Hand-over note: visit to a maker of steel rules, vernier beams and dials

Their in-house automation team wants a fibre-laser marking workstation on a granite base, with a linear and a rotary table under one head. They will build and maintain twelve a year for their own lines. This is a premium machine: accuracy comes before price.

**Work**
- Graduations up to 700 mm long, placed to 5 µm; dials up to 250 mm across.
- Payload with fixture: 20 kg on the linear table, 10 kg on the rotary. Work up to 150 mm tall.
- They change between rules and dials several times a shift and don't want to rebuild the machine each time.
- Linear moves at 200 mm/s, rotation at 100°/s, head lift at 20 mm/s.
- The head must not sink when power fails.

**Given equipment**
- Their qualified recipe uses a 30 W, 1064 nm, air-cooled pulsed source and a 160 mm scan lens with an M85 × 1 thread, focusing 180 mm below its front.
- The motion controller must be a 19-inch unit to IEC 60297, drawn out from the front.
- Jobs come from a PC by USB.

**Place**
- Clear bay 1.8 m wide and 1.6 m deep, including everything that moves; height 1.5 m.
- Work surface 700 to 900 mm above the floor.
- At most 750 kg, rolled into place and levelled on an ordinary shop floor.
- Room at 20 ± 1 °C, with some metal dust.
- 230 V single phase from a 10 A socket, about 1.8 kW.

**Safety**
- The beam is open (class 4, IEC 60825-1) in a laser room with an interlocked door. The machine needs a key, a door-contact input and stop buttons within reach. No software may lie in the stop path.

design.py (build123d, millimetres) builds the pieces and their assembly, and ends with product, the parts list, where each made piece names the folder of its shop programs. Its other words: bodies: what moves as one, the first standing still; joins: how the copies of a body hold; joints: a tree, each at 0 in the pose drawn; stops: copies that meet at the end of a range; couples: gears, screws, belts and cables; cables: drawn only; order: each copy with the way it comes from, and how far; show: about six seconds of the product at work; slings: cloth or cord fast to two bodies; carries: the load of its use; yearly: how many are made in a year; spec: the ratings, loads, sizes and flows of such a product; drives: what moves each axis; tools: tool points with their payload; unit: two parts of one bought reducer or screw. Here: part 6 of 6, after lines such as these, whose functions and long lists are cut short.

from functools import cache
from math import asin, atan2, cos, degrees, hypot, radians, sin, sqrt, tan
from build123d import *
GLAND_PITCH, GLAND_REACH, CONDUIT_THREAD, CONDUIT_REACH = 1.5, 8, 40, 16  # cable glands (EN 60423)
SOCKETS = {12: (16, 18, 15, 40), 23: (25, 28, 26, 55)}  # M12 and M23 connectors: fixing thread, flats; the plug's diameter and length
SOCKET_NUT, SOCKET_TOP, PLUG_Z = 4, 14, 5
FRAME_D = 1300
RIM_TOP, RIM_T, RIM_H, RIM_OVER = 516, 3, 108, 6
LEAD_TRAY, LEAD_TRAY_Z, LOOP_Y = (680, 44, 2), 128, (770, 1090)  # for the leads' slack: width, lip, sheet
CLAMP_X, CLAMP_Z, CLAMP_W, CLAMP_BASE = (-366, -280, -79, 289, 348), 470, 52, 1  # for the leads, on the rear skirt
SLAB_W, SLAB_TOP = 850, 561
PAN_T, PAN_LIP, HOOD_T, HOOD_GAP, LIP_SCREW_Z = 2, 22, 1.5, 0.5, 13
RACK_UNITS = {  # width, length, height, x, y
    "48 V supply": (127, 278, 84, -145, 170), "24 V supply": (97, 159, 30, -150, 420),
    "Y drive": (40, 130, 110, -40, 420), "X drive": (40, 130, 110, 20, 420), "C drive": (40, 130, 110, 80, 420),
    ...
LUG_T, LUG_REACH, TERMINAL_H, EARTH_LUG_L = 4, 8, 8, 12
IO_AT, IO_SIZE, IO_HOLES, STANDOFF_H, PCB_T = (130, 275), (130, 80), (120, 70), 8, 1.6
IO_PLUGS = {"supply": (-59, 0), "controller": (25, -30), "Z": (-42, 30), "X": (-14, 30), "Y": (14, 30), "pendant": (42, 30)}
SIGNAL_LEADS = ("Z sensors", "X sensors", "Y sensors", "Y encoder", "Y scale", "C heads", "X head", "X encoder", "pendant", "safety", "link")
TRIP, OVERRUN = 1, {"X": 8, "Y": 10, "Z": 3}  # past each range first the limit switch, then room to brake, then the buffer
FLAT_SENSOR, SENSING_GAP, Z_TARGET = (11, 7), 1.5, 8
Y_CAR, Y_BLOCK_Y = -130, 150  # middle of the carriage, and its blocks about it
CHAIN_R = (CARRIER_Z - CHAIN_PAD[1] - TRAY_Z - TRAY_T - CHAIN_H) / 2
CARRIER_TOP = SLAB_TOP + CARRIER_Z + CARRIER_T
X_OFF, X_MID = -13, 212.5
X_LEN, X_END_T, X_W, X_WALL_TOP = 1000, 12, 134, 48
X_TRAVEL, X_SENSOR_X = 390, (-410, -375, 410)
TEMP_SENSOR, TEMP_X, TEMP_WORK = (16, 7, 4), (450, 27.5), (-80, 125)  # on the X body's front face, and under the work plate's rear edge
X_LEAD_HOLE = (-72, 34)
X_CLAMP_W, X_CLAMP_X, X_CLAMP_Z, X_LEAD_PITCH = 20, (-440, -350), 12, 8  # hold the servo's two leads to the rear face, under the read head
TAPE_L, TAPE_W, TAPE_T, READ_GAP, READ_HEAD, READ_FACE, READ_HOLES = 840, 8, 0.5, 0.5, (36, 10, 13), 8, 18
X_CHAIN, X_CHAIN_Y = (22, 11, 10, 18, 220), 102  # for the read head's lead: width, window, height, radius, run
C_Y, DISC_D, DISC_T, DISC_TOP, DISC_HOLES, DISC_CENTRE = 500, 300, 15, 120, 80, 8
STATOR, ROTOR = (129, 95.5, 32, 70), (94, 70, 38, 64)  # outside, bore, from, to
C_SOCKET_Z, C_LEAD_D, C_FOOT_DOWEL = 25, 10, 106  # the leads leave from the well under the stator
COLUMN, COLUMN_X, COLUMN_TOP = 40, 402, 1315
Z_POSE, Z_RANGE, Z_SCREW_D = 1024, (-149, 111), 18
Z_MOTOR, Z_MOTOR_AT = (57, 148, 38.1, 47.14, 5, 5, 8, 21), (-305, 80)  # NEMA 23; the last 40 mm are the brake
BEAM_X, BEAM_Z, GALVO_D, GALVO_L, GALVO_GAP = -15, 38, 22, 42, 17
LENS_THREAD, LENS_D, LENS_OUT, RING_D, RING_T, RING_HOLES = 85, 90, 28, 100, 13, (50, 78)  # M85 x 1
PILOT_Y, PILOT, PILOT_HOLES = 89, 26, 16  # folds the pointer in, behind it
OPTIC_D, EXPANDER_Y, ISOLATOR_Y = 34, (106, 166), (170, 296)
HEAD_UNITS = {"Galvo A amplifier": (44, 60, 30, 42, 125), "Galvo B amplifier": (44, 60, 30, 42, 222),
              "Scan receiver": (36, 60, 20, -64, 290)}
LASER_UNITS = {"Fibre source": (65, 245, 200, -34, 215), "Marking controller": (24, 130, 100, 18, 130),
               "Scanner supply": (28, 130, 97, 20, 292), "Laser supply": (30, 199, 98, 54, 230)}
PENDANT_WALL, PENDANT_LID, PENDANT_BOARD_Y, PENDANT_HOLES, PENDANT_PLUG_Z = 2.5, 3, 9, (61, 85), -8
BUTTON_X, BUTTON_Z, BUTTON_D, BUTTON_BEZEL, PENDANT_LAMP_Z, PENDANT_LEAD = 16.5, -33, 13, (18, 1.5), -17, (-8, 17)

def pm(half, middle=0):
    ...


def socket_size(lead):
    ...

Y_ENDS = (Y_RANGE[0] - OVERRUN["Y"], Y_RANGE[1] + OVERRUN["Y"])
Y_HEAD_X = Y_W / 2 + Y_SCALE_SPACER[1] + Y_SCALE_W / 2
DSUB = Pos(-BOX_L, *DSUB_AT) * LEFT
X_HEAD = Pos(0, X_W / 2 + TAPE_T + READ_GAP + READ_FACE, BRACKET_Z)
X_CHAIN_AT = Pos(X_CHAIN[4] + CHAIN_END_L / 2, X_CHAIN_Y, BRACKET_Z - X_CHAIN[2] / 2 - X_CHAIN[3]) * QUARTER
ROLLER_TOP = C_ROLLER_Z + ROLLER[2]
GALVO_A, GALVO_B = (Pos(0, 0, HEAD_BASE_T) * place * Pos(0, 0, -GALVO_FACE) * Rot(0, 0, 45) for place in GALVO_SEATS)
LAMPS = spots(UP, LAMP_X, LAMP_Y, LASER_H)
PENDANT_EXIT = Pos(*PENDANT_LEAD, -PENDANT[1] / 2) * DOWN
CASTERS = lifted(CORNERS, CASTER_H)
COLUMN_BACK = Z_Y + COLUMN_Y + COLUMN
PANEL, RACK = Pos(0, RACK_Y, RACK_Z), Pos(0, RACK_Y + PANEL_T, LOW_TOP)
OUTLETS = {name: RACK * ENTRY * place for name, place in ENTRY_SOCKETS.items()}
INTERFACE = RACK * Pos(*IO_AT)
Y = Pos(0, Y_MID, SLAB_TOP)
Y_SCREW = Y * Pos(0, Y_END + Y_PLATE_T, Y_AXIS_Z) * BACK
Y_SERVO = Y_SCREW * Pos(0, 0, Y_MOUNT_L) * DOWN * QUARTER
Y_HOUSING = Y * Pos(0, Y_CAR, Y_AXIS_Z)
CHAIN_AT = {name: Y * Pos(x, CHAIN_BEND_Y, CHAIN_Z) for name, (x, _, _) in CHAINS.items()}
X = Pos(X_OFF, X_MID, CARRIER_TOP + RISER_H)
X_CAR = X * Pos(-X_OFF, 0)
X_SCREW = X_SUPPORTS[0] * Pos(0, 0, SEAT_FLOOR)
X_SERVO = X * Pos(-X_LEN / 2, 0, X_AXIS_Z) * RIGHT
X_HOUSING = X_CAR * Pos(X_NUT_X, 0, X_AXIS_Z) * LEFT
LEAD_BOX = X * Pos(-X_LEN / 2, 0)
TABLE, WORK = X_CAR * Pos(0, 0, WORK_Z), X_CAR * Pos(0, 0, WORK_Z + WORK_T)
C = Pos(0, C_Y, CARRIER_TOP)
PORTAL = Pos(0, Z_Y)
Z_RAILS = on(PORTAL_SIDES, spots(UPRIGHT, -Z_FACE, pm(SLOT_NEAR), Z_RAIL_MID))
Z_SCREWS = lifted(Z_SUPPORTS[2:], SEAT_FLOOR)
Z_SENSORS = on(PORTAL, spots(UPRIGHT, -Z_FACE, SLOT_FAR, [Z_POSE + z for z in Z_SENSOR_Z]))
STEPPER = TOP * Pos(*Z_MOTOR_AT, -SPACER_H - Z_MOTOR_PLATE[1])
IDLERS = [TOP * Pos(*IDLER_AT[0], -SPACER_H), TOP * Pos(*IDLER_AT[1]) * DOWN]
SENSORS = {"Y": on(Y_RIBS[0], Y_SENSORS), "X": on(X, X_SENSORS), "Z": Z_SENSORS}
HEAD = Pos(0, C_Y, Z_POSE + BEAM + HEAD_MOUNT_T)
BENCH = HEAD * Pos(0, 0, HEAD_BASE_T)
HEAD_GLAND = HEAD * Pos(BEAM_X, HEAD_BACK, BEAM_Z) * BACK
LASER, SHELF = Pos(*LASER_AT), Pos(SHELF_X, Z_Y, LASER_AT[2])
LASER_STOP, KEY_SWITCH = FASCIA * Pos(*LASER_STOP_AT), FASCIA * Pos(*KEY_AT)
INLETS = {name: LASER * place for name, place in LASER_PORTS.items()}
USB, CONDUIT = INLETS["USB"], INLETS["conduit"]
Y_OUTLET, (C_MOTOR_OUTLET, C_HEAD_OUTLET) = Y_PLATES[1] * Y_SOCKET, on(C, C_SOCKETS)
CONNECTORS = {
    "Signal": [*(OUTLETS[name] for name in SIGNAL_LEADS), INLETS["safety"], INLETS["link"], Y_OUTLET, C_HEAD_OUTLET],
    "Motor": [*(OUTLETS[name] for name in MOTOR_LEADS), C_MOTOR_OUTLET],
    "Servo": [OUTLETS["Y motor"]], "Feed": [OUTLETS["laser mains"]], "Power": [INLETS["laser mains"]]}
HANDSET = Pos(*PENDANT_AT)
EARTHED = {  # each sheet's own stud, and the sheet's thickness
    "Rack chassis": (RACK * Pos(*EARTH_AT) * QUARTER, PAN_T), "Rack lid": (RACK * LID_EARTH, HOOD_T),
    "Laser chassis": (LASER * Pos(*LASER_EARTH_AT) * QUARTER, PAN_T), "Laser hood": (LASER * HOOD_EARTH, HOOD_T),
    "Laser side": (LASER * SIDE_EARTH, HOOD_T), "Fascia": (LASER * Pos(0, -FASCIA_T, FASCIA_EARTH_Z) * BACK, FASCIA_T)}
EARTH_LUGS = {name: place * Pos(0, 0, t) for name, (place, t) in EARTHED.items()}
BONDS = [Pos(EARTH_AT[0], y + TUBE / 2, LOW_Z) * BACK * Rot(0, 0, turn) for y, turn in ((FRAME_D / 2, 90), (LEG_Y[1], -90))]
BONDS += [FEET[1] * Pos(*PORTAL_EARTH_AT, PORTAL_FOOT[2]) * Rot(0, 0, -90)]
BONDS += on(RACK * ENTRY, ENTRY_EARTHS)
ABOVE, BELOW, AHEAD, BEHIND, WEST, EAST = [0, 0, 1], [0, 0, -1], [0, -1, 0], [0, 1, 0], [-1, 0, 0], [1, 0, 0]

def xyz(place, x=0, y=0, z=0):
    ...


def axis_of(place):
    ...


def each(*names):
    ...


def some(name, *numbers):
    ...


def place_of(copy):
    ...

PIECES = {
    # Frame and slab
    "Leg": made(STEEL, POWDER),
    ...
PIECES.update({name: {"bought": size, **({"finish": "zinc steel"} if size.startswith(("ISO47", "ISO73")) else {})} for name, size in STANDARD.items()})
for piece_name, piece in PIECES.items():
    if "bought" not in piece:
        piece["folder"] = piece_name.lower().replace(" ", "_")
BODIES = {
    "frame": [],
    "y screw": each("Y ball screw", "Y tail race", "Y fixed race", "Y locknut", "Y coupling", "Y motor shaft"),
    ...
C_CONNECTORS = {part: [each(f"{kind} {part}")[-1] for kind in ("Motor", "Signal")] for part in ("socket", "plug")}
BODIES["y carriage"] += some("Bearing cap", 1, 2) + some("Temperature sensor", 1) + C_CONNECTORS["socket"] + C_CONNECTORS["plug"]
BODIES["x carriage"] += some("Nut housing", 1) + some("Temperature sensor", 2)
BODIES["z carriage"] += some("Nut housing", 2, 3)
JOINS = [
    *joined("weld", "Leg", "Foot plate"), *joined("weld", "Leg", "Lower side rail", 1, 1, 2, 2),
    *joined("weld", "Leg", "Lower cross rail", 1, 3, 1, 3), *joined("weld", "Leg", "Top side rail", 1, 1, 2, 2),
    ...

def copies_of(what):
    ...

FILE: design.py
def put(what, way, travel=150):
    return [{"put": copies_of(what), "from": way, "travel": travel}]


def lead(what, *moves):
    return [{"put": copies_of(what), "path": [list(move) for move in moves]}]


def fit(what, travel=60, sign=1):
    """Pieces that come in along their own axes, one step for each direction."""
    ways = {}
    for copy in copies_of(what):
        ways.setdefault(tuple(sign * v + 0.0 for v in axis_of(place_of(copy))), []).append(copy)
    return [step for way, copies in ways.items() for step in put(copies, list(way), travel)]


def screws(*names):
    return [step for name in names for step in fit(name)]


def group(name, first, *steps):
    return [{"group": name, "steps": [{"put": copies_of(first)}, *[step for part in steps for step in part]]}]


def span(name, first, last):
    return some(name, *range(first, last + 1))


def earth(sheet):
    k = list(EARTHED).index(sheet) + 1
    return fit([f"Earth stud-{k}"], 60, -1) + fit([f"Earth lug-{k}"], 30) + fit([f"Earth nut-{k}"], 30)


def caster(k):
    parts = [f"Caster {part}-{k}" for part in ("body", "pad", "dial", "wheel")]
    bolts = [lead(span("Caster bolt", j, j), (0, 0, -17), (90 * (-1 if xyz(place_of(f"Caster bolt-{j}"))[0] < xyz(CASTERS[k - 1])[0] else 1), 0, 0))
             for j in range(4 * k - 3, 4 * k + 1)]
    return put(parts, BELOW) + [step for bolt in bolts for step in bolt]


def sensors(axis):
    return [step for k in (1, 2, 3) for step in put([f"{axis} sensor-{k}", f"{axis} sensor lamp-{k}"], axis_of(SENSORS[axis][0]))] + screws(f"{axis} sensor screw")


def z_drive(k):
    """One lead screw with its nut, housing, supports and pulley."""
    def one(*names):
        return [f"{name}-{k}" for name in names]

    low, high = k, k + 2
    return group(
        f"z drive {k}", one("Z lead screw", "Z lead nut"), put([f"Nut housing-{k + 1}"], ABOVE, 400), fit(span("Z nut screw", 4 * k - 3, 4 * k)),
        put([f"Z support-{high}"], ABOVE), put(one("Z shims"), ABOVE), put(one("Z fixed bearing", "Z fixed race"), ABOVE),
        put([f"Bearing cap-{high + 2}"], ABOVE), fit(span("Z cap screw", 4 * high - 3, 4 * high)), put(one("Z locknut"), ABOVE),
        put(one("Screw pulley"), ABOVE), fit(one("Pulley set screw"))) + group(
        f"z foot bearing {k}", [f"Z support-{low}"], put(one("Z tail bearing", "Z tail race"), ABOVE), put([f"Bearing cap-{low + 2}"], ABOVE),
        fit(span("Z cap screw", 4 * low - 3, 4 * low))) + group(
        f"z spindle {k}", [f"@z drive {k}"], put([f"@z foot bearing {k}"], BELOW), fit(some("Z buffer", low, high)))


def z_guide(k):
    """One rail with its two blocks."""
    blocks = [put([f"Z {part}-{j}" for part in ("guide block", "lower cap", "upper cap")], ABOVE, 450) for j in (2 * k - 1, 2 * k)]
    return put([f"Z rail-{k}"], axis_of(Z_RAILS[k - 1])) + fit(span("Z rail screw", 8 * k - 7, 8 * k)) + blocks[0] + blocks[1]


def trapped(name, side, *nuts):
    """A chain whose nuts are pushed into their traps, from between its runs."""
    return group(name, name, *[lead(copies, [12 * v for v in axis_of(place_of(copies[0]))], side) for copies in nuts])


def chain(name, k):
    first, last = 5 - 2 * k, 6 - 2 * k
    return trapped(f"{name} chain", (60, 0, 0), span("Fixed end nut", first, last), span("Moving end nut", first, last)) + group(
        f"{name} tray", [f"Tray-{k}"], put([f"@{name} chain"], ABOVE), fit(span("Fixed end screw", first, last)))


def sockets_at(*places):
    return [f"{kind} socket-{k + 1}" for kind, among in CONNECTORS.items() for k, place in enumerate(among) if any(place is p for p in places)]


ORDER = [
    *group("base", ["Lower cross rail-2"], put("Lower side rail", ABOVE), put("Leg", ABOVE, 400), put(some("Lower cross rail", 1, 3), ABOVE, 400),
           put("Runner", ABOVE), put("Side post", ABOVE, 300), put("Rack post", ABOVE, 300), put("Top side rail", ABOVE),
           put(each("Top cross rail", "Bearer"), ABOVE), put("Jack pad", BELOW, 400), put("Lead tray", BELOW), put("Rim post", ABOVE),
           put("Foot plate", BELOW), *[caster(k) for k in (1, 2, 3, 4)],
           lead(["Bond lug-1"], (0, 40, 0), (0, 0, 350)), lead(["Bond screw-1"], (0, 40, 0), (0, 0, 350)),
           put("Jack post", ABOVE), fit(some("Jack nut", 1, 2, 3)), fit(some("Jack nut", 4, 5)), fit("Tip stop", 150)),
    {"put": ["@base"]}, *put("Ball", ABOVE),
    *group("stone", "Slab", put("Vee block", BELOW), put(each("Stage insert", "Portal insert"), ABOVE)),
    *put(["@stone"], ABOVE),
    *group("switches", "Switch plate", fit("Mains switch"), put(each("Stop collar", "Stop button"), AHEAD), put("Stop contacts", BEHIND)),
    *group("rack lid", "Rack lid", earth("Rack lid")),
    *group("socket plate", "Socket plate", fit(some("Bond lug", 4, 5)), fit(some("Bond screw", 4, 5)), fit(sockets_at(*OUTLETS.values()))),
    *group("controller", "Rack chassis", fit(each("Handle nut", "Panel nut", "Rack nut", "Draw stop nut"), 30), put(each("Standoff", "Rack unit stud"), BELOW),
           earth("Rack chassis"),
           put(each("48 V supply", "24 V supply", "Servo drive", "Stepper drive", "Motion controller", "Safety relay", "Contactor", "Mains terminals",
                    "Fuse block", "Brake chopper", "Earth block", "Interface board", "Rack fan"), ABOVE, 250),
           screws("Rack unit nut", "Board screw", "Rack fan screw", "Mains inlet"),
           put(["@socket plate"], BEHIND), screws("Entry screw"), put("Rack panel", AHEAD), screws("Panel screw", "Handle", "Handle screw"),
           put(["@switches"], AHEAD), screws("Switch plate screw"), put(["@rack lid"], ABOVE, 250), screws("Rack lid screw")),
    *put("Rim", ABOVE, 250), *screws("Rim screw", "Cable clamp"), *put(["@controller"], AHEAD, 700), *screws("Rack washer", "Rack screw", "Draw stop"),

    *put("Y sole", ABOVE), *put("Y bed", ABOVE), *screws("Y bed screw"), *put("Y beam", ABOVE), *put("Y rail", ABOVE), *screws("Y rail screw"),
    *put("Y guide block", AHEAD, 650),
    *group("sensor rib", ["Y rib-1"], sensors("Y")), *put(["@sensor rib"], ABOVE), *put(["Y rib-2"], ABOVE),
    *group("y mount", "Y motor mount", screws("Y mount dowel")),
    *group("y drive", each("Y ball screw", "Y ball nut"), put("Y nut housing", AHEAD, 500), screws("Y nut screw"),
           put(each("Y tail bearing", "Y tail race"), AHEAD), put("Y tail block", AHEAD), put("Y rear plate", BEHIND),
           put(each("Y fixed bearing", "Y fixed race"), BEHIND), put("Y locknut", BEHIND), put("Y shims", BEHIND), put(["@y mount"], BEHIND),
           screws("Y mount screw"), put("Y coupling", BEHIND), put(each("Y motor", "Y motor shaft"), BEHIND),
           fit("Y motor screw", 130), fit(sockets_at(Y_OUTLET)), screws("Y flag", "Y flag screw")),
    *lead(["@y drive"], (0, 10, 0), (0, 0, 150)), *screws("Y tail screw"),
    *screws("Y stop", "Y stop screw", "Y buffer"), *put("Y front plate", AHEAD),
    *screws("Y plate screw", "Y beam screw", "Y cover", "Y cover screw", "Y saddle", "Y block screw", "Saddle dowel"),
    *chain("Narrow", 1), *put(["@Narrow tray"], ABOVE), *chain("Wide", 2), *put(["@Wide tray"], ABOVE), *screws("Tray screw", "Scale spacer", "Chain pad"),
    *put(each("Y scale", "Y read head"), ABOVE), *screws("Y scale screw", "Carrier", "Carrier screw", "Y head screw", "Moving end screw"),

    *group("rotor", "Spindle", put(each("Roller bearing", "Roller race"), BELOW), screws("Spindle screw"), put("Rotor", BELOW),
           put("Encoder ring", BELOW), screws("Encoder ring screw", "Disc dowel")),
    *group("rotary", "Rotary housing", put("C read head", ABOVE), screws("C head screw"), put("Stator", ABOVE), put(["@rotor"], ABOVE),
           screws("Roller screw", "Rotary dowel"), fit(C_CONNECTORS["socket"])),
    *[step for k in (1, 2) for step in group(f"riser {k}", [f"Riser-{k}"], fit([f"Riser dowel-{k}", *span("Riser foot dowel", 2 * k - 1, 2 * k)]))],
    *put(["@rotary"], ABOVE), *fit("Rotary foot screw", 120), *screws("Disc", "Disc screw"),
    *put(["@riser 1"], ABOVE), *put(["@riser 2"], ABOVE), *screws("Riser screw"),

    *group("x drive", each("X ball screw", "X ball nut"), put(["Nut housing-1"], EAST, 520), screws("X nut screw"),
           put(["X support-1"], WEST), put(["X support-2"], EAST), put("X shims", WEST), put(each("X fixed bearing", "X fixed race"), WEST),
           put(each("X tail bearing", "X tail race"), EAST), put("Distance ring", EAST), fit(some("Bearing cap", 1, 2)),
           screws("X cap screw", "X locknut", "X coupling")),
    *group("x motor end", "X motor end", fit(["X buffer-1"])),
    *group("x idle end", "X idle end", fit(["X buffer-2"])),
    *group("x reader", "Read bracket", put("X read head", BELOW), screws("X head screw")),
    *trapped("X chain", (0, 60, 0), each("X fixed end nut"), each("X moving end nut")),
    *group("x tray", "X tray", put(["@X chain"], ABOVE), screws("X fixed end screw")),
    *group("x module", "X body", screws("Tape scale", "X lead clamp", "X rail", "X rail screw"), put("X guide block", EAST, 620), put(["@x drive"], ABOVE),
           screws("X support screw"), put(["@x motor end"], WEST), put(["@x idle end"], EAST), screws("X end screw"),
           put("Lead box", WEST), screws("Lead box screw", "Sensor socket", "Plug post", "Sensor plug", "Plug screw"),
           put(each("X motor", "X motor shaft"), WEST), fit("X motor screw", 100), sensors("X"), fit(["Temperature sensor-1"]),
           screws("X saddle", "X block screw", "X housing screw", "Table dowel"), put("Sensor cover", AHEAD), screws("Sensor cover screw", "Blanking plug"),
           put("X flag", AHEAD), screws("X flag screw"), put(["@x reader"], BEHIND), screws("Bracket screw"),
           put(["@x tray"], BEHIND), screws("X tray screw", "X moving end screw")),
    *put(["@x module"], ABOVE), *screws("X body screw", "X cover", "X cover screw", "Table", "Table screw"),
    *group("work", "Work plate", fit(["Temperature sensor-2"])), *put(["@work"], ABOVE), *screws("Work plate screw"),

    *[step for k in (1, 2) for step in z_drive(k)],
    *group("bridge", "Crossbeam", put("Head mount nut", EAST, 480), put(["Side plate-1"], WEST), put(["Side plate-2"], EAST),
           screws("Crossbeam screw", "Beam strip", "Z flag", "Z flag screw", "Z stop", "Z stop screw")),
    *group("stepper", each("Z motor", "Z motor shaft"), screws("Motor pulley", "Motor set screw", "Stepper plate"), put(span("Spacer", 1, 4), ABOVE)),
    *group("tensioner", "Tensioner", put(["Idler stud-1", "Idler-1"], ABOVE), put(span("Spacer", 5, 6), ABOVE)),
    *group("lintel", "Top plate", put(["Idler stud-2", "Idler-2"], BELOW)),
    *[step for k in (1, 2) for step in group(
        f"upright {k}", [f"Portal foot-{k}"], put(span("Column", 2 * k - 1, 2 * k), ABOVE), fit(span("Column screw", 4 * k - 3, 4 * k)),
        put(span("Gusset nut", 4 * k - 3, 4 * k) + span("Z support nut", 2 * k - 1, 2 * k), ABOVE, 750),
        put(span("Z rail strip", 2 * k - 1, 2 * k), ABOVE, 750), put(span("Z support nut", 2 * k + 3, 2 * k + 4), ABOVE),
        put(each("Z sensor nut") if k == 1 else each("Shelf nut", "Cradle nut"), ABOVE, 500),
        put([f"Gusset-{k}"], (WEST, EAST)[k - 1]), fit(span("Gusset screw", 6 * k - 5, 6 * k)), z_guide(2 * k - 1), z_guide(2 * k),
        put([f"@z spindle {k}"], (EAST, WEST)[k - 1]), fit(span("Z support screw", 2 * k - 1, 2 * k) + span("Z support screw", 2 * k + 3, 2 * k + 4)),
        screws("Z sensor", "Z sensor screw") if k == 1 else [])],
    *group("portal", ["@bridge"], put(["@upright 1"], WEST), put(["@upright 2"], EAST), screws("Z block screw", "Z housing screw"),
           # The endless belt is laid slack over both screw pulleys; the top plate closes over it, and the motor comes up into its loop.
           [{"put": ["Belt-1"], "in_place": "wound"}], put(["@lintel"], ABOVE, 250), screws("Top plate screw"),
           lead(["@stepper"], (0, -5, 0), (0, 0, -150)), lead("Z motor screw", (0, 0, -190), (0, 200, 0)), put(["@tensioner"], BELOW),
           screws("Tensioner screw", "Column clamp")),
    *put(["@portal"], ABOVE, 400), *lead(some("Portal foot screw", 1, 3, 6, 8), (0, 0, 60), (0, -750, 0)),
    *lead(some("Portal foot screw", 2, 4, 5, 7), (0, 0, 60), (0, 350, 0)), *fit(some("Bond lug", 2, 3)), *fit(some("Bond screw", 2, 3)),
    *screws("Column strip", "Short strip"),

    *group("nose", "Nose", put("Light wedge", AHEAD), put("Glow board", BEHIND), fit("Glow board screw", 140)),
    *group("scanner", "Scanner block", put(["Galvo-1", "Mirror A-1"], ABOVE), put(["Galvo-2", "Mirror B-1"], AHEAD), screws("Galvo screw")),
    *group("combiner", "Beam splitter", screws("Coaxial camera")), *group("pilot", "Pilot combiner", screws("Pointer")),
    *group("expander", ["Optic saddle-1"], put("Beam expander", AHEAD), fit(["Saddle set screw-1"])),
    *group("isolator", "Isolator", put(["Optic saddle-2"], AHEAD), put(["Optic saddle-3"], BEHIND), fit(some("Saddle set screw", 2, 3))),
    *group("head", "Head base", put("View camera", BELOW), screws("View camera screw"), put(["@scanner"], ABOVE), fit(span("Optics screw", 1, 4)),
           put(each("Lens ring", "Work light"), BELOW), screws("Lens ring screw", "Focus diode"),
           *[put([f"@{name}"], ABOVE) for name in ("combiner", "pilot", "expander", "isolator")],
           put(each("Head rear", "Galvo amplifier", "Scan receiver"), ABOVE), fit(each("Optics screw")[4:]), screws("Head unit screw", "Head gland"),
           put("Head gland nut", AHEAD, 15), put(each("Lens barrel", "Lens glass"), BELOW), put("Head mount", BELOW), screws("Head base screw"),
           put(["@nose"], ABOVE), put("Head cover", ABOVE), screws("Nose screw", "Head cover screw")),
    *lead(["@head"], (0, 0, 40), (0, -600, 0)), *screws("Head mount screw"),

    *group("fascia", "Fascia", earth("Fascia")), *group("laser side", "Laser side", earth("Laser side")),
    *group("laser front", "Laser front", put("Front stud", AHEAD), put(["@fascia"], BEHIND), put(each("Laser stop collar", "Laser stop button"), AHEAD),
           put(each("Key barrel", "Keys"), AHEAD), put("Laser contacts", BEHIND), screws("Laser switch")),
    *group("laser hood", "Laser hood", earth("Laser hood"), screws("Laser lamp")),
    *group("laser unit", "Laser chassis", put("Knob nut", ABOVE, 300), fit("Hood nut", 30), put(each("Laser unit stud", "Laser foot"), BELOW),
           earth("Laser chassis"), put(["@laser front"], AHEAD), fit("Front nut", 20),
           put(each("Fibre source", "Marking controller", "Scanner supply", "Laser supply", "Laser fan"), ABOVE, 300),
           screws("Laser unit nut", "Laser fan screw", "Conduit gland", "USB socket", "Interlock socket"), fit(sockets_at(*INLETS.values())),
           put(each("Conduit nut", "USB nut", "Signal socket nut", "Power socket nut"), AHEAD, 20),
           put(["@laser hood"], ABOVE, 300), put(["@laser side"], EAST, 30), screws("Hood screw")),
    *put("Shelf", EAST), *screws("Shelf screw", "Shelf pin"), *put(["@laser unit"], EAST, 250), *screws("Knob"),
    *group("keyboard", "Pendant board", put(each("Jog key", "Start button", "Halt button", "Pendant lamp"), AHEAD)),
    *group("pendant", "Pendant case", screws("Grommet"), put(["@keyboard"], BEHIND), put("Pendant lid", BEHIND), screws("Pendant screw")),
    *put("Cradle", AHEAD), *screws("Cradle sleeve", "Cradle washer", "Cradle screw"), *put(["@pendant"], ABOVE),
    *fit(each("Signal plug", "Motor plug", "Servo plug", "Feed plug", "Power plug", "Interlock plug"), 30),
]


def cable(d, corners, finish="black rubber", body="frame"):
    """A lead through these corners, each rounded to ten times the lead's diameter, or less where its runs are short; a body's name among them holds for those after it."""
    points = []
    for corner in corners:
        if isinstance(corner, str):
            body = corner
        else:
            points.append((body, Vector(*corner)))
    runs = [b[1] - a[1] for a, b in zip(points, points[1:])]
    half_turns = [0, *(tan(radians(a.get_angle(b)) / 2) for a, b in zip(runs, runs[1:])), 0]
    radii = [run.length / (a + b + 1e-9) for run, a, b in zip(runs, half_turns, half_turns[1:])]
    backs = [0, *(min(10 * d, a, b) * t for a, b, t in zip(radii, radii[1:], half_turns[1:])), 0]
    through = []
    for k, run in enumerate(runs):
        way = run.normalized()
        for (owner, at), shift in ((points[k], backs[k]), (points[k + 1], -backs[k + 1])):
            spot = at + way * shift
            if not through or (spot - Vector(*through[-1][1])).length > 1:
                through.append([owner, [round(v, 2) for v in spot], [round(v, 3) for v in way]])
    return {"d": d, "finish": finish, "through": through}


def terminal(frame, unit, floor, along):
    return xyz(frame, unit[3], unit[4] + along, floor + unit[2] + TERMINAL_H)


def rack(name, along=0):
    return terminal(RACK, RACK_UNITS[name], PAN_T, along)


def laser(name, along=0):
    return terminal(LASER, LASER_UNITS[name], PAN_T, along)


def head(name, along=0):
    return terminal(BENCH, HEAD_UNITS[name], 0, along)


def rise(point, z):
    return [point, (*point[:2], z)]


def drop(point, z):
    return rise(point, z)[::-1]


def jumper(d, a, b, z, body="frame"):
    return cable(d, rise(a, z) + drop(b, z), body=body)


def board_plug(name):
    return xyz(INTERFACE, *IO_PLUGS[name], STANDOFF_H + PCB_T + 10)


def up_skirt(d, lane, start):
    return [(lane, FRAME_D + RIM_OVER + CLAMP_BASE + d / 2 + 0.1, z) for z in (start, RIM_TOP, SLAB_TOP + CLAMP_BASE + d / 2 + 0.1)]


def lug_end(place, out=0):
    return xyz(place, EARTH_LUG_L + out, 0, 3)


def plug_end(socket, out=0, size=12):
    return xyz(socket, z=PLUG_Z + SOCKETS[size][3] + out)


def pins(socket, back=0):
    return xyz(socket, z=-GLAND_REACH - back)


def to_socket(name, d, start):
    """Inside the controller, from a terminal to the pins of a socket on its rear wall."""
    k = list(OUTLETS).index(name)
    level = 316 + k % 3 * 4 if name in SIGNAL_LEADS else 310 + 2.5 * k
    return cable(d, rise(start, level) + drop(pins(OUTLETS[name], 30), level) + [pins(OUTLETS[name])])


def slack(d, start, lane):
    """The bend in the lead tray that rolls as the controller is drawn out, and the way back to the tray's front."""
    x, _, z = start
    floor, (front, rear) = LEAD_TRAY_Z + LEAD_TRAY[2] + d / 2 + 0.2, LOOP_Y
    return [start, (x, rear, z), (x, rear, floor), (x, front, floor), (lane, front, floor)]


def trunk(name, d, lane):
    """From a plug through the lead tray, then up the rear skirt to the slab."""
    side = 0.87 * lane if abs(lane) > 100 else lane - 90
    way = slack(d, plug_end(OUTLETS[name], size=socket_size(name)), side)
    return [*way, (side, LOOP_Y[1] + 40, way[-1][2]), (side, LOOP_Y[1] + 40, 260), *up_skirt(d, lane, 260)]


def to_laser(name, d, lane, across):
    """On over the slab, up the clamps of the right rear column, and into a plug on the laser unit."""
    x, y, size = COLUMN_X + across, COLUMN_BACK + CLAMP_BASE + d / 2 + 0.1, socket_size(name)
    far, low = plug_end(INLETS[name], 45, size), SLAB_TOP + d / 2 + 0.2
    return cable(d, [*trunk(name, d, lane), (lane, 1170, low), (x, 1075, 600), (x, y, 600), (x, y, 1000), (x, far[1], 1060), far, plug_end(INLETS[name], 0, size)])

def through_chain(lead_name, d, name, across, out=0):
    """On along the tray and round the chain's bend, to the carriage."""
    x, y, z = xyz(CHAIN_AT[name], across)
    r, lane = CHAIN_R + out, x + 1.2 * out
    return [*trunk(lead_name, d, lane), (lane, 1110, SLAB_TOP + CLAMP_BASE + d / 2 + 0.1), (x, 1030, z - r), (x, y - r, z - r), "y carriage", (x, y - r, z + r)]


def in_x_chain(along, up):
    return xyz(X_CAR * X_CHAIN_AT, 6, along, up * X_CHAIN[3])


def up_slot(name, across, y, z, out=0):
    x, _, mid = xyz(CHAIN_AT[name], across)
    return [(x, y, mid + CHAIN_R + out), (x, y, z)]


def to_x_servo(d, side):
    """Through the clamps on the X body's rear face, below the read head and its chain, and round the body's end to the servo."""
    y, z = X_W / 2 + CLAMP_BASE + d / 2 + 0.1, X_CLAMP_Z + side * X_LEAD_PITCH / 2
    return [xyz(X, X_CLAMP_X[1] + 50, y, z), xyz(X, -X_LEN / 2, y, z), xyz(X_SERVO, -5 * side, y, -65), xyz(X_SERVO, -5 * side, 31, -65)]


def sensor_pin(place, end, out=0):
    half, height = (FLAT_SENSOR[0] / 2, 5) if any(place is flat for flat in Z_SENSORS) else (3.5, 8)
    return xyz(place, 4.5, end * (half + out), height)


def sensor_links(axis, body):
    places = SENSORS[axis]
    end = 1 if (Vector(*xyz(places[0], y=1)) - Vector(*xyz(places[0]))).dot(Vector(*xyz(places[1])) - Vector(*xyz(places[0]))) > 0 else -1
    return [cable(3, [sensor_pin(a, end), sensor_pin(b, -end)], body=body) for a, b in zip(places, places[1:])]


def in_rack(*points):
    return [xyz(RACK, *point) for point in points]


def in_laser(*points):
    return [xyz(LASER, *point) for point in points]


def in_head(*points):
    return [xyz(HEAD, *point) for point in points]


PALE, EARTH = "#d5d3c8 rubber", "#7fae2e rubber"
DECK = CARRIER_TOP + 2.2
DRIVES = {"Y": 7, "X": 5, "C": 5, "Z": 5}  # diameter of each drive's supply lead
# Mains 230 V 10 A (1.5 mm2): fused filter inlet, rocker breaker, mains terminals; from there the 24 V supply and, through both contactors
#   in series, the 48 V supply and the laser unit (8 A in all at rated load). The laser unit's lead has 6-pole M23 connectors, female on
#   each live side; the Y servo's 8-pole plug doesn't enter them.
# Earth (2.5 mm2): inlet to the earth block; from there the rack's chassis and lid, both supplies, the drives (and in their leads the motors),
#   the socket plate (on to frame and portal) and the earth pin of the laser unit's socket; from that pin to the laser chassis' stud, and by the
#   laser supply's earth terminals to the scanner supply and the studs of hood, side and fascia. The switch plate is screwed to the rack's clinch nuts.
# 48 V 32 A, 64 A for 5 s (loads 22.7 A, 56 A peak), by 6 mm2 to the fuse block: Y servo (11 A, 30 A peak; 16 A fuse, 2.5 mm2, M23 plug),
#   X servo (3.5 A, 10 A peak), C torque motor (4 A, 12 A peak) and Z stepper (4.2 A), each on its drive, a 6 A fuse and 0.75 mm2;
#   brake chopper (10 A fuse), which takes the braking energy. Z's brake hangs on its drive's brake output, by the Z sensors' lead, and closes without supply. Leads in the chains are rated for bends of 4 d.
# 24 V 6.5 A, by 1 mm2 to three 2 A fuses (0.25 mm2 beyond): safety relay and contactor coils; motion controller, with the rack fan and the
#   interface board; marking controller, with the laser unit's fan and lamps (link lead). The nine limit and home sensors (one lead an axis)
#   and the pendant (a core for each key; halt is normally closed) reach the motion controller through the interface board.
# 5 V 0.4 A, from each servo drive: Y motor encoder (its own lead); X motor encoder, X, Y and both C read heads (narrow chain, X also its own chain).
# Temperature: the X body's Pt1000 reaches the motion controller by the X sensors' lead, the work plate's reaches the X drive by the X read head's lead.
# Stops: the rack's mushroom and, by the safety lead, the laser unit's mushroom, its key and the door socket lie in series in both channels of
#   the safety relay. Its instant contacts open the fibre source's two interlock inputs and the drives' quick stop; 0.1 s later the delayed ones
#   open the safe torque off of all four drives and both contactors, which leaves drives, source and scanner without supply. No controller lies in
#   this path. The relay closes again only from the key's sprung reset, and only if the mirror contacts of both contactors have closed.
# Data: the PC's USB enters at the laser unit and goes to the marking controller's hub. The link lead takes it on to the motion controller,
#   with the in-position, start and done lines; the conduit takes XY2-100 and the cameras' USB to the head, with the fibre and +-15 V.
# Laser unit, behind its own rocker: 24 V 14 A for the fibre source alone (8 A, 2.5 mm2); +-15 V 6.5 A for the scanner (5.7 A peak, 1 mm2).
# Head: the receiver feeds the two amplifiers, each its galvanometer, and gives 5 V 1 A (cameras, pointer, focus diodes, glow board)
#   and 12 V 0.3 A (work lights).
CABLES = [
    # In the controller: mains
    cable(6, in_rack((185, 505, 185), (185, 460, 185), (-112, 130, 185), (-112, 65, 146), (-112, 19.5, 146))),
    cable(6, in_rack((-122, 19.5, 134), (-122, 80, 134)) + drop(rack("Mains terminals", -20), 314)),
    jumper(5, rack("Mains terminals", 20), rack("24 V supply", -65), 310), jumper(6, rack("Mains terminals"), rack("First contactor", 28), 318),
    jumper(6, rack("First contactor", -28), rack("Second contactor", -28), 300), jumper(6, rack("Second contactor", 28), rack("48 V supply", -120), 332),
    to_socket("laser mains", 6, rack("Second contactor", 18)),
    # Earth
    cable(3, in_rack((185, 505, 165), (185, 490, 165), (190, 470, 110)) + drop(rack("Earth block", 28), 290), EARTH),
    cable(3, rise(rack("Earth block", 20), 245) + in_rack((190, 510, 65), (190, 510, 5)) + [lug_end(EARTH_LUGS["Rack chassis"])], EARTH),
    cable(3, [lug_end(EARTH_LUGS["Rack lid"]), *in_rack((200, 250, 217), (200, 250, 100)), *drop(rack("Earth block", -28), 280)], EARTH),
    *[cable(3, rise(rack("Earth block", along), z) + drop(end, z), EARTH) for along, z, end in (
        (-20, 372, rack("48 V supply", -130)), (-12, 376, rack("24 V supply", -73)), (-4, 318, rack("Z drive", -28)))],
    *[cable(3, rise(rack(f"{a} drive", -28), 314) + drop(rack(f"{b} drive", -28), 314), EARTH) for a, b in ("ZC", "CX", "XY")],
    cable(3, rise(rack("Earth block", 4), 290) + [xyz(BONDS[3], 10, 0, 40), xyz(BONDS[3], 10, 0, 5)], EARTH),
    cable(3, rise(rack("Earth block", 12), 297) + [xyz(OUTLETS["laser mains"], 0, -7, -48), xyz(OUTLETS["laser mains"], 0, -7, -GLAND_REACH)], EARTH),
    cable(4, slack(4, xyz(BONDS[4], 10, 0, 5), 230) + [xyz(BONDS[0], 10, 0, 30), xyz(BONDS[0], 10, 0, 5)], EARTH),
    cable(4, [lug_end(BONDS[1]), lug_end(BONDS[1], 40), (250, 1325, 260), (327, 1325, 300), *up_skirt(4, 327, 400), (327, 1110, 563.2),
              lug_end(BONDS[2], 85), lug_end(BONDS[2])], EARTH),
    # 48 V and 24 V, each branch behind its fuse
    jumper(8, rack("48 V supply", 60), rack("Fuse block", -36), 326), jumper(5, rack("Fuse block", -26), rack("Brake chopper", -26), 285),
    *[jumper(d, rack("Fuse block", 38 - 8 * k), rack(f"{axis} drive", -56), 326 + 7 * k) for k, (axis, d) in enumerate(DRIVES.items())],
    jumper(4, rack("24 V supply", -40), rack("Fuse block", 6), 300), jumper(3, rack("Fuse block", -17), rack("Safety relay", 44), 308),
    jumper(3, rack("Fuse block", -10), rack("Motion controller", -55), 296), jumper(3, rack("Motion controller", -10), board_plug("supply"), 252),
    cable(3, rise(rack("Motion controller", -47), 360) + in_rack((-190, 440, 180), (-190, 470, 72), (-190, 523, 72))),
    cable(3, rise(rack("Fuse block", -3), 312) + drop(xyz(OUTLETS["link"], 4, 0, -44), 312) + [xyz(OUTLETS["link"], 4, 0, -GLAND_REACH)]),
    # Z brake
    cable(3, rise(rack("Z drive", 25), 306) + drop(xyz(OUTLETS["Z sensors"], 4, 0, -44), 306) + [xyz(OUTLETS["Z sensors"], 4, 0, -GLAND_REACH)]),
    # Commands, and the stop circuit
    *[jumper(4, rack("Motion controller", 55 - 10 * k), rack(f"{axis} drive", -46), 316 + 5 * k) for k, axis in enumerate(DRIVES)],
    jumper(4, rack("Motion controller"), board_plug("controller"), 260), to_socket("link", 5, rack("Motion controller", -20)),
    cable(4, in_rack((-61.5, 35, 144)) + drop(rack("Safety relay", -42), 324)), to_socket("safety", 5, rack("Safety relay", -32)),
    *[jumper(4, rack("Safety relay", 36 - 8 * k), rack(f"{axis} drive", -37), 352 + 5 * k) for k, axis in enumerate(DRIVES)],
    jumper(3, rack("Safety relay", 2), rack("First contactor", 5), 304), jumper(3, rack("Safety relay", -8), rack("Second contactor", -5), 310),
    jumper(3, rack("Safety relay", -20), rack("Motion controller", -35), 320),
    *[to_socket(name, d, start) for name, d, start in (
        ("Z motor", 5, rack("Z drive", 10)), ("X motor", 5, rack("X drive", 10)), ("C motor", 5, rack("C drive", 10)), ("Y motor", 7, rack("Y drive", 10)),
        ("Y encoder", 4, rack("Y drive", 25)), ("Y scale", 4, rack("Y drive", 40)), ("C heads", 4, rack("C drive", 25)),
        ("X head", 4, rack("X drive", 25)), ("X encoder", 4, rack("X drive", 40)), ("pendant", 4, board_plug("pendant")),
        *((f"{axis} sensors", 4, board_plug(axis)) for axis in "XYZ"))],
    # Z axis
    cable(6, trunk("Z motor", 6, -372) + [
        (-372, 1110, 565.1), (-402, 1055, 600), (-402, 974.1, 600), (-402, 974.1, 1250), (-402, 1012, 1285), (-402, 1012, 1324), (-305, 1012, 1324),
        xyz(STEPPER, 0, 72, -20), xyz(STEPPER, 0, 34.5, -20)]),
    cable(4, trunk("Z sensors", 4, -360) + [(-360, 1100, 564.1), (-360, 1040, 600), (-377, 954.5, 600), sensor_pin(SENSORS["Z"][0], -1, 60),
                                             sensor_pin(SENSORS["Z"][0], -1)]),
    *sensor_links("Z", "frame"),
    cable(3, [sensor_pin(SENSORS["Z"][2], 1), sensor_pin(SENSORS["Z"][2], 1, 25.5), xyz(STEPPER, -Z_MOTOR[0] / 2, 14.5, -116)]),  # to the brake
    # Wide chain: X sensors, X motor, C motor
    cable(5.5, through_chain("X sensors", 5.5, "Wide", -14) + up_slot("Wide", -14, 490, 700) + [
        (-330, 330, 700), (-470, 300, 696), (-480, 170, 695), (-535, 146.5, 694), (-603, 146.5, 706), (-603, 146.5, 740),
        xyz(LEAD_BOX * DSUB, z=44)], PALE),
    cable(3, [xyz(LEAD_BOX * DSUB, z=-8), xyz(X, -501, *X_LEAD_HOLE), xyz(X, -480, *X_LEAD_HOLE), sensor_pin(SENSORS["X"][0], 1, 30),
              sensor_pin(SENSORS["X"][0], 1)], body="y carriage"),
    *sensor_links("X", "y carriage"),
    # Temperature sensors
    cable(2.5, [sensor_pin(SENSORS["X"][2], -1), sensor_pin(SENSORS["X"][2], -1, 14),
                xyz(X, TEMP_X[0] - TEMP_SENSOR[0] / 2, -X_W / 2 - 2, TEMP_X[1])], body="y carriage"),
    cable(2.5, [xyz(X_CAR * X_HEAD, -READ_HEAD[0] / 2, 2.5, -8), xyz(X_CAR * X_HEAD, -40, 2.5, -12), xyz(WORK, -60, TEMP_WORK[1], -60),
                xyz(WORK, -60, TEMP_WORK[1], -10), xyz(WORK, TEMP_WORK[0] + TEMP_SENSOR[0] / 2, TEMP_WORK[1], -10)], body="x carriage"),
    cable(5.5, through_chain("X motor", 5.5, "Wide", -7.5) + up_slot("Wide", -7.5, 505, 709) + to_x_servo(5.5, -1)),
    cable(5.5, through_chain("C motor", 5.5, "Wide", 9) + up_slot("Wide", 9, C_Y, CARRIER_TOP + C_SOCKET_Z) + [plug_end(C_MOTOR_OUTLET)]),
    cable(3, [pins(C_MOTOR_OUTLET), xyz(C, -59, 0, C_SOCKET_Z), xyz(C, -50, 0, 14), xyz(C, -46, 26, 14), xyz(C, -46, 26, STATOR[2])], body="y carriage"),
    # Y axis
    cable(4, trunk("Y sensors", 4, -95) + [(-95, 1150, 564.1), plug_end(Y_OUTLET, 30), plug_end(Y_OUTLET)]),
    cable(4, [pins(Y_OUTLET), pins(Y_OUTLET, 30), sensor_pin(SENSORS["Y"][2], 1, 100), sensor_pin(SENSORS["Y"][2], 1)]),
    *sensor_links("Y", "frame"),
    cable(8, trunk("Y motor", 8, -80) + [(-80, 1270, 566.1), (-80, 1175, 622), xyz(Y_SERVO, 5, 36, -85)]),
    cable(5, trunk("Y encoder", 5, -62) + [(-62, 1262, 564.6), (-62, 1175, 612), xyz(Y_SERVO, -5, 36, -85)]),
    # Narrow chain: the Y and C read heads, the X read head (on through its own chain) and the X motor's encoder
    cable(4, through_chain("Y scale", 4, "Narrow", -6.5, -2.5) + [
        (282.5, 495, 642), (Y_HEAD_X, 495, 648), xyz(Y, Y_HEAD_X, Y_CAR + 30, 87)]),
    cable(4, through_chain("C heads", 4, "Narrow", -6.5, 2.5) + up_slot("Narrow", -6.5, C_Y, CARRIER_TOP + C_SOCKET_Z, 2.5) + [plug_end(C_HEAD_OUTLET)]),
    *[cable(3, [xyz(C_HEAD_OUTLET, 0, 2 * side, -GLAND_REACH), xyz(C, 48, 2 * side, C_SOCKET_Z), xyz(C, 44, 28 * side, 19),
                xyz(C, 31, 44 * side, 13), xyz(C, READ_HEAD[0] / 2, 44 * side, 13)], body="y carriage") for side in (-1, 1)],
    cable(4, through_chain("X head", 4, "Narrow", 6.5, -2.5) + up_slot("Narrow", 6.5, 502, 705, -2.5) + [
        (180, 360, 705), (-70, 360, 703), in_x_chain(X_CHAIN[4] + 85, -1), in_x_chain(-X_CHAIN[3], -1), "x carriage", in_x_chain(-X_CHAIN[3], 1),
        in_x_chain(X_CHAIN[4] + 55, 1), xyz(X_CAR * X_HEAD, -40, -1.5, -5), xyz(X_CAR * X_HEAD, -READ_HEAD[0] / 2, -1.5, -5)]),
    cable(4, through_chain("X encoder", 4, "Narrow", 6.5, 2.5) + up_slot("Narrow", 6.5, 488, 695, 2.5) + [
        (270, 410, 695), (200, 350, DECK), (-200, 350, DECK), *to_x_servo(4, 1)]),
    # Pendant, laser unit and conduit
    cable(5, trunk("pendant", 5, 335) + [(335, 1210, 564.6), (389, 1075, 600), (389, 973.6, 600), (389, 973.6, 1005), (426, 1050, 1005), (426, 1050, 965),
                                         (426, 719, 965), (406, 719, 1115), xyz(HANDSET * PENDANT_EXIT, z=40), xyz(HANDSET * PENDANT_EXIT, z=-10),
                                         xyz(HANDSET, PENDANT_LEAD[0], 13, PENDANT_PLUG_Z - 4)], PALE),
    to_laser("link", 6, 344, -5), to_laser("safety", 6, 353, 3), to_laser("laser mains", 8, 364, 12),
    cable(16, [*(xyz(CONDUIT, z=z) for z in (-CONDUIT_REACH, 24, 125)), (478, 1176, 690), (130, 1150, 668), (28, 1125, 668), "z carriage", (-19, 1036, 1098),
               xyz(HEAD_GLAND, z=24), xyz(HEAD_GLAND, z=-CONDUIT_REACH)]),
    # In the laser unit: mains and earth
    cable(6, [pins(INLETS["laser mains"]), *in_laser((48, 120, 238), (33, 60, 228), (33, 23, 228))]),
    cable(5, in_laser((25, 23, 214), (25, 60, 214)) + drop(laser("Laser supply", -85), 1191)),
    jumper(4, laser("Laser supply", 70), laser("Scanner supply", 35), 1115),
    cable(3, in_laser((54, 407, 232), (54, 385, 232), (64, 368, 200), (64, 368, 60), (55, 375, 35)) + [xyz(EARTH_LUGS["Laser chassis"], 10, 0, 5)], EARTH),
    cable(3, rise(laser("Laser supply", 95), 1115) + in_laser((55, 378, 138), (55, 378, 40), (55, 402, 28), (55, 402, 5))
          + [lug_end(EARTH_LUGS["Laser chassis"])], EARTH),
    cable(3, rise(laser("Laser supply", 88), 1105) + drop(laser("Scanner supply", 52), 1105), EARTH),
    cable(3, [lug_end(EARTH_LUGS["Laser side"]), lug_end(EARTH_LUGS["Laser side"], 48), *drop(laser("Laser supply", 80), 1187)], EARTH),
    cable(3, [lug_end(EARTH_LUGS["Laser hood"]), lug_end(EARTH_LUGS["Laser hood"], 160), *drop(laser("Laser supply", 40), 1235)], EARTH),
    cable(3, [xyz(EARTH_LUGS["Fascia"], 10, 0, 5), xyz(EARTH_LUGS["Fascia"], 10, 0, 60), *drop(laser("Laser supply", -94), 1130)], EARTH),
    jumper(7, laser("Laser supply", -60), laser("Fibre source", -70), 1212),
    # The stop circuit: socket, door socket, mushroom, key and back; the relay's contacts to the source
    cable(3, [xyz(INLETS["safety"], -4, 0, -GLAND_REACH), xyz(INLETS["safety"], -4, 0, -36), xyz(INLETS["door"], 3, 0, -36),
              xyz(INLETS["door"], 3, 0, -GLAND_REACH)]),
    cable(3, [xyz(INLETS["door"], -3, 0, -GLAND_REACH), *in_laser((-53, 100, 240), (-38, 65, 232), (-38, 37, 232))]),
    cable(3, [xyz(LASER_STOP, z=-39), xyz(LASER_STOP, z=-58), xyz(KEY_SWITCH, z=-58), xyz(KEY_SWITCH, z=-39)]),
    cable(3, [xyz(KEY_SWITCH, 6, 0, -39), xyz(KEY_SWITCH, 6, 0, -58), *in_laser((12, 100, 225), (12, 330, 244)), xyz(INLETS["safety"], 0, -4, -GLAND_REACH)]),
    cable(4, [pins(INLETS["safety"]), pins(INLETS["safety"], 60), *drop(laser("Fibre source", 80), 1217)]),
    # Data, fan and lamps
    cable(4, [xyz(USB, z=-14), xyz(USB, z=-60), *drop(laser("Marking controller", 56), 1173)]),
    cable(5, [pins(INLETS["link"]), pins(INLETS["link"], 90), *drop(laser("Marking controller", 20), 1217)]),
    jumper(5, laser("Marking controller", 5), laser("Fibre source", -40), 1208),
    cable(3, rise(laser("Marking controller", 46), 1130) + in_laser((50, 350, 153), (50, 388, 153))),
    *[cable(3, [xyz(LASER * lamp, z=-12), xyz(LASER * lamp, z=-24), *drop(laser("Marking controller", -20 + 8 * k), 1225)]) for k, lamp in enumerate(LAMPS)],
    cable(6, in_laser((-34, 337.5, 190), (-34, 399, 190))),
    cable(4, rise(laser("Marking controller", 34), 1167) + in_laser((18, 355, 190), (-29, 377, 190), (-29, 399, 190))),
    cable(4, rise(laser("Scanner supply", 10), 1161) + in_laser((10, 356, 184), (-34, 379, 184), (-34, 399, 184))),
    # In the head
    cable(6, in_head((BEAM_X, 339, BEAM_Z), (BEAM_X, ISOLATOR_Y[1] + 20, BEAM_Z)), body="z carriage"),
    *[cable(3, corners, body="z carriage") for corners in (
        in_head((-20, 339, 43), (-20, 326, 43), (-30, 312, 70)) + drop(head("Scan receiver", 20), 1130),
        rise(head("Scan receiver", 10), 1135) + drop(head("Galvo B amplifier", 20), 1135),
        rise(head("Scan receiver"), 1140) + drop(head("Galvo A amplifier", 20), 1140),
        rise(head("Galvo A amplifier", -15), 1148) + in_head((BEAM_X, 45, 88), (BEAM_X, 11, 88)),
        rise(head("Galvo B amplifier", -15), 1143) + in_head((50, -52, 83), (50, -52, BEAM_Z), (11, -52, BEAM_Z)),
        rise(head("Scan receiver", -8), 1146) + in_head((55, 54, 86), (55, 54, 52.5)),
        rise(head("Scan receiver", -14), 1128) + in_head((-48, PILOT_Y, 68), (-48, PILOT_Y, 45)),
        rise(head("Scan receiver", -18), 1150) + in_head((-40, -30, 90), (0, -45, 90), (0, -64.4, 90)),
        rise(head("Scan receiver", -22), 1134) + in_head((-65, -50, 74), (-65, -50, 10)),
        rise(head("Scan receiver", -22), 1153) + in_head((65, -50, 93), (65, -50, 10)),
        rise(head("Scan receiver", -25), 1138) + in_head((-50, -30, 78), (-35, -65, 60), (-35, -65, 0)),
        rise(head("Scan receiver", -25), 1156) + in_head((50, -20, 96), (35, -65, 70), (35, -65, 0)),
        rise(head("Scan receiver", -11), 1124) + in_head((-55, -40, 64), (-40, -61, 22), (0, -61, 22), (0, -61, 12), (0, -61, 0)))],
]


def hinge(name, body, place, **more):
    return {"name": name, "type": "hinge", "on": body, "moves": name, "at": xyz(place), "axis": axis_of(place), **more}


def slide(name, body, place, axis, travel):
    return {"name": name, "type": "slide", "on": body, "moves": f"{name} carriage", "at": xyz(place), "axis": axis, "range": list(travel)}


X_ENDS = pm(X_TRAVEL + OVERRUN["X"], X_OFF)
Z_ENDS = (Z_RANGE[0] - OVERRUN["Z"], Z_RANGE[1] + OVERRUN["Z"])
BALL_LEAD, Z_LEAD, MIRROR_SWING = 5, 4, 10
WORK_STROKE, FOCUS = C_Y - X_MID, -60

product = {
    "name": "Granite-base fibre-laser scale-marking workstation",
    "yearly": 12,
    "pieces": PIECES,
    "bodies": BODIES,
    "joins": JOINS,
    "joints": [
        slide("y", "frame", Y_HOUSING, BEHIND, Y_ENDS), hinge("y screw", "frame", Y_SCREW),
        slide("x", "y carriage", X_HOUSING, EAST, X_ENDS), hinge("x screw", "y carriage", X_SCREW),
        hinge("c table", "y carriage", C * Pos(0, 0, ROLLER_TOP)),
        slide("z", "frame", PORTAL * Pos(0, 0, Z_POSE), ABOVE, Z_ENDS),
        hinge("left z screw", "frame", Z_SCREWS[0]), hinge("right z screw", "frame", Z_SCREWS[1]), hinge("z rotor", "frame", STEPPER),
        hinge("tension idler", "frame", IDLERS[0]), hinge("guide idler", "frame", IDLERS[1]),
        hinge("mirror a", "z carriage", HEAD * GALVO_A, range=list(pm(MIRROR_SWING))),
        hinge("mirror b", "z carriage", HEAD * GALVO_B, range=list(pm(MIRROR_SWING)))],
    "stops": [
        {"joint": "y", "at": Y_ENDS[0], "between": ["Y nut housing-1", "Y buffer-1"]},
        {"joint": "y", "at": Y_ENDS[1], "between": ["Y nut housing-1", "Y buffer-4"]},
        {"joint": "x", "at": X_ENDS[0], "between": ["X saddle-1", "X buffer-1"]},
        {"joint": "x", "at": X_ENDS[1], "between": ["X saddle-1", "X buffer-2"]},
        {"joint": "z", "at": Z_ENDS[0], "between": ["Z stop-1", "Z buffer-1"]},
        {"joint": "z", "at": Z_ENDS[1], "between": ["Z stop-2", "Z buffer-3"]}],
    "couples": [
        {"follows": "y screw", "drive": "y", "ratio": -360 / BALL_LEAD, "between": ["Y ball screw-1", "Y ball nut-1"], "unit": True},
        {"follows": "x screw", "drive": "x", "ratio": 360 / BALL_LEAD, "between": ["X ball screw-1", "X ball nut-1"], "unit": True},
        {"follows": "left z screw", "drive": "z", "ratio": -360 / Z_LEAD, "between": ["Z lead screw-1", "Z lead nut-1"], "unit": True},
        {"follows": "right z screw", "drive": "left z screw", "between": ["Screw pulley-2", "Screw pulley-1"], "belt": "Belt-1"},
        {"follows": "z rotor", "drive": "left z screw", "between": ["Motor pulley-1", "Screw pulley-1"], "belt": "Belt-1"},
        {"follows": "tension idler", "drive": "left z screw", "between": ["Idler-1", "Screw pulley-1"], "belt": "Belt-1", "crossed": True},
        # This idler runs inside the belt, which is not crossed; it hangs head down, so its angle counts the other way
        {"follows": "guide idler", "drive": "left z screw", "between": ["Idler-2", "Screw pulley-1"], "belt": "Belt-1", "crossed": True}],
    "slings": [["Wide chain-1", "frame", "y carriage"], ["Narrow chain-1", "frame", "y carriage"], ["X chain-1", "y carriage", "x carriage"]],
    "drives": [
        {"joint": "y", "by": ["Y motor-1", "Y motor shaft-1"], "rated": 1400, "peak": 4200, "speed": 200},
        {"joint": "x", "by": ["X motor-1", "X motor shaft-1"], "rated": 360, "peak": 1080, "speed": 200},
        {"joint": "c table", "by": ["Stator-1", "Rotor-1"], "rated": 6, "peak": 18, "speed": 100},
        {"joint": "z", "by": ["Z motor-1", "Z motor shaft-1"], "rated": 800, "peak": 1200, "speed": 20},  # what the belt bears
        {"joint": "mirror a", "by": ["Galvo-1", "Mirror A-1"], "rated": 0.015, "peak": 0.05, "speed": 1800},
        {"joint": "mirror b", "by": ["Galvo-2", "Mirror B-1"], "rated": 0.015, "peak": 0.05, "speed": 1800}],
    "tools": [{"on": "Work plate-1", "at": xyz(WORK), "payload_kg": 20}, {"on": "Disc-1", "at": xyz(C, z=DISC_TOP), "payload_kg": 10},
              {"on": "Lens barrel-1", "at": xyz(HEAD, z=-LENS_OUT), "payload_kg": 0}],
    "carries": [{"on": ["Work plate-1"], "newtons": 200}, {"on": ["Disc-1"], "newtons": 100}],
    "cables": CABLES,
    "order": ORDER,
    "show": [
        {"move": {"y": WORK_STROKE, "x": -300, "z": FOCUS}, "seconds": 1.6},
        {"move": {"x": 0, "mirror a": 8, "mirror b": -8}, "light": True, "seconds": 0.8},
        {"move": {"x": 300, "mirror a": -8, "mirror b": 8}, "seconds": 0.8},
        {"move": {"y": 0, "x": 0, "mirror a": 0, "mirror b": 0}, "seconds": 1.4},
        {"move": {"c table": 180, "mirror b": 8}, "seconds": 1.4, "steady": True},
        {"move": {"z": 0, "mirror b": 0}, "seconds": 0.8}],
    "spec": {"grams": 620000, "volts": 230, "watts": 1800, "mates": [["Rack panel-1", "rack 19"]]},
}
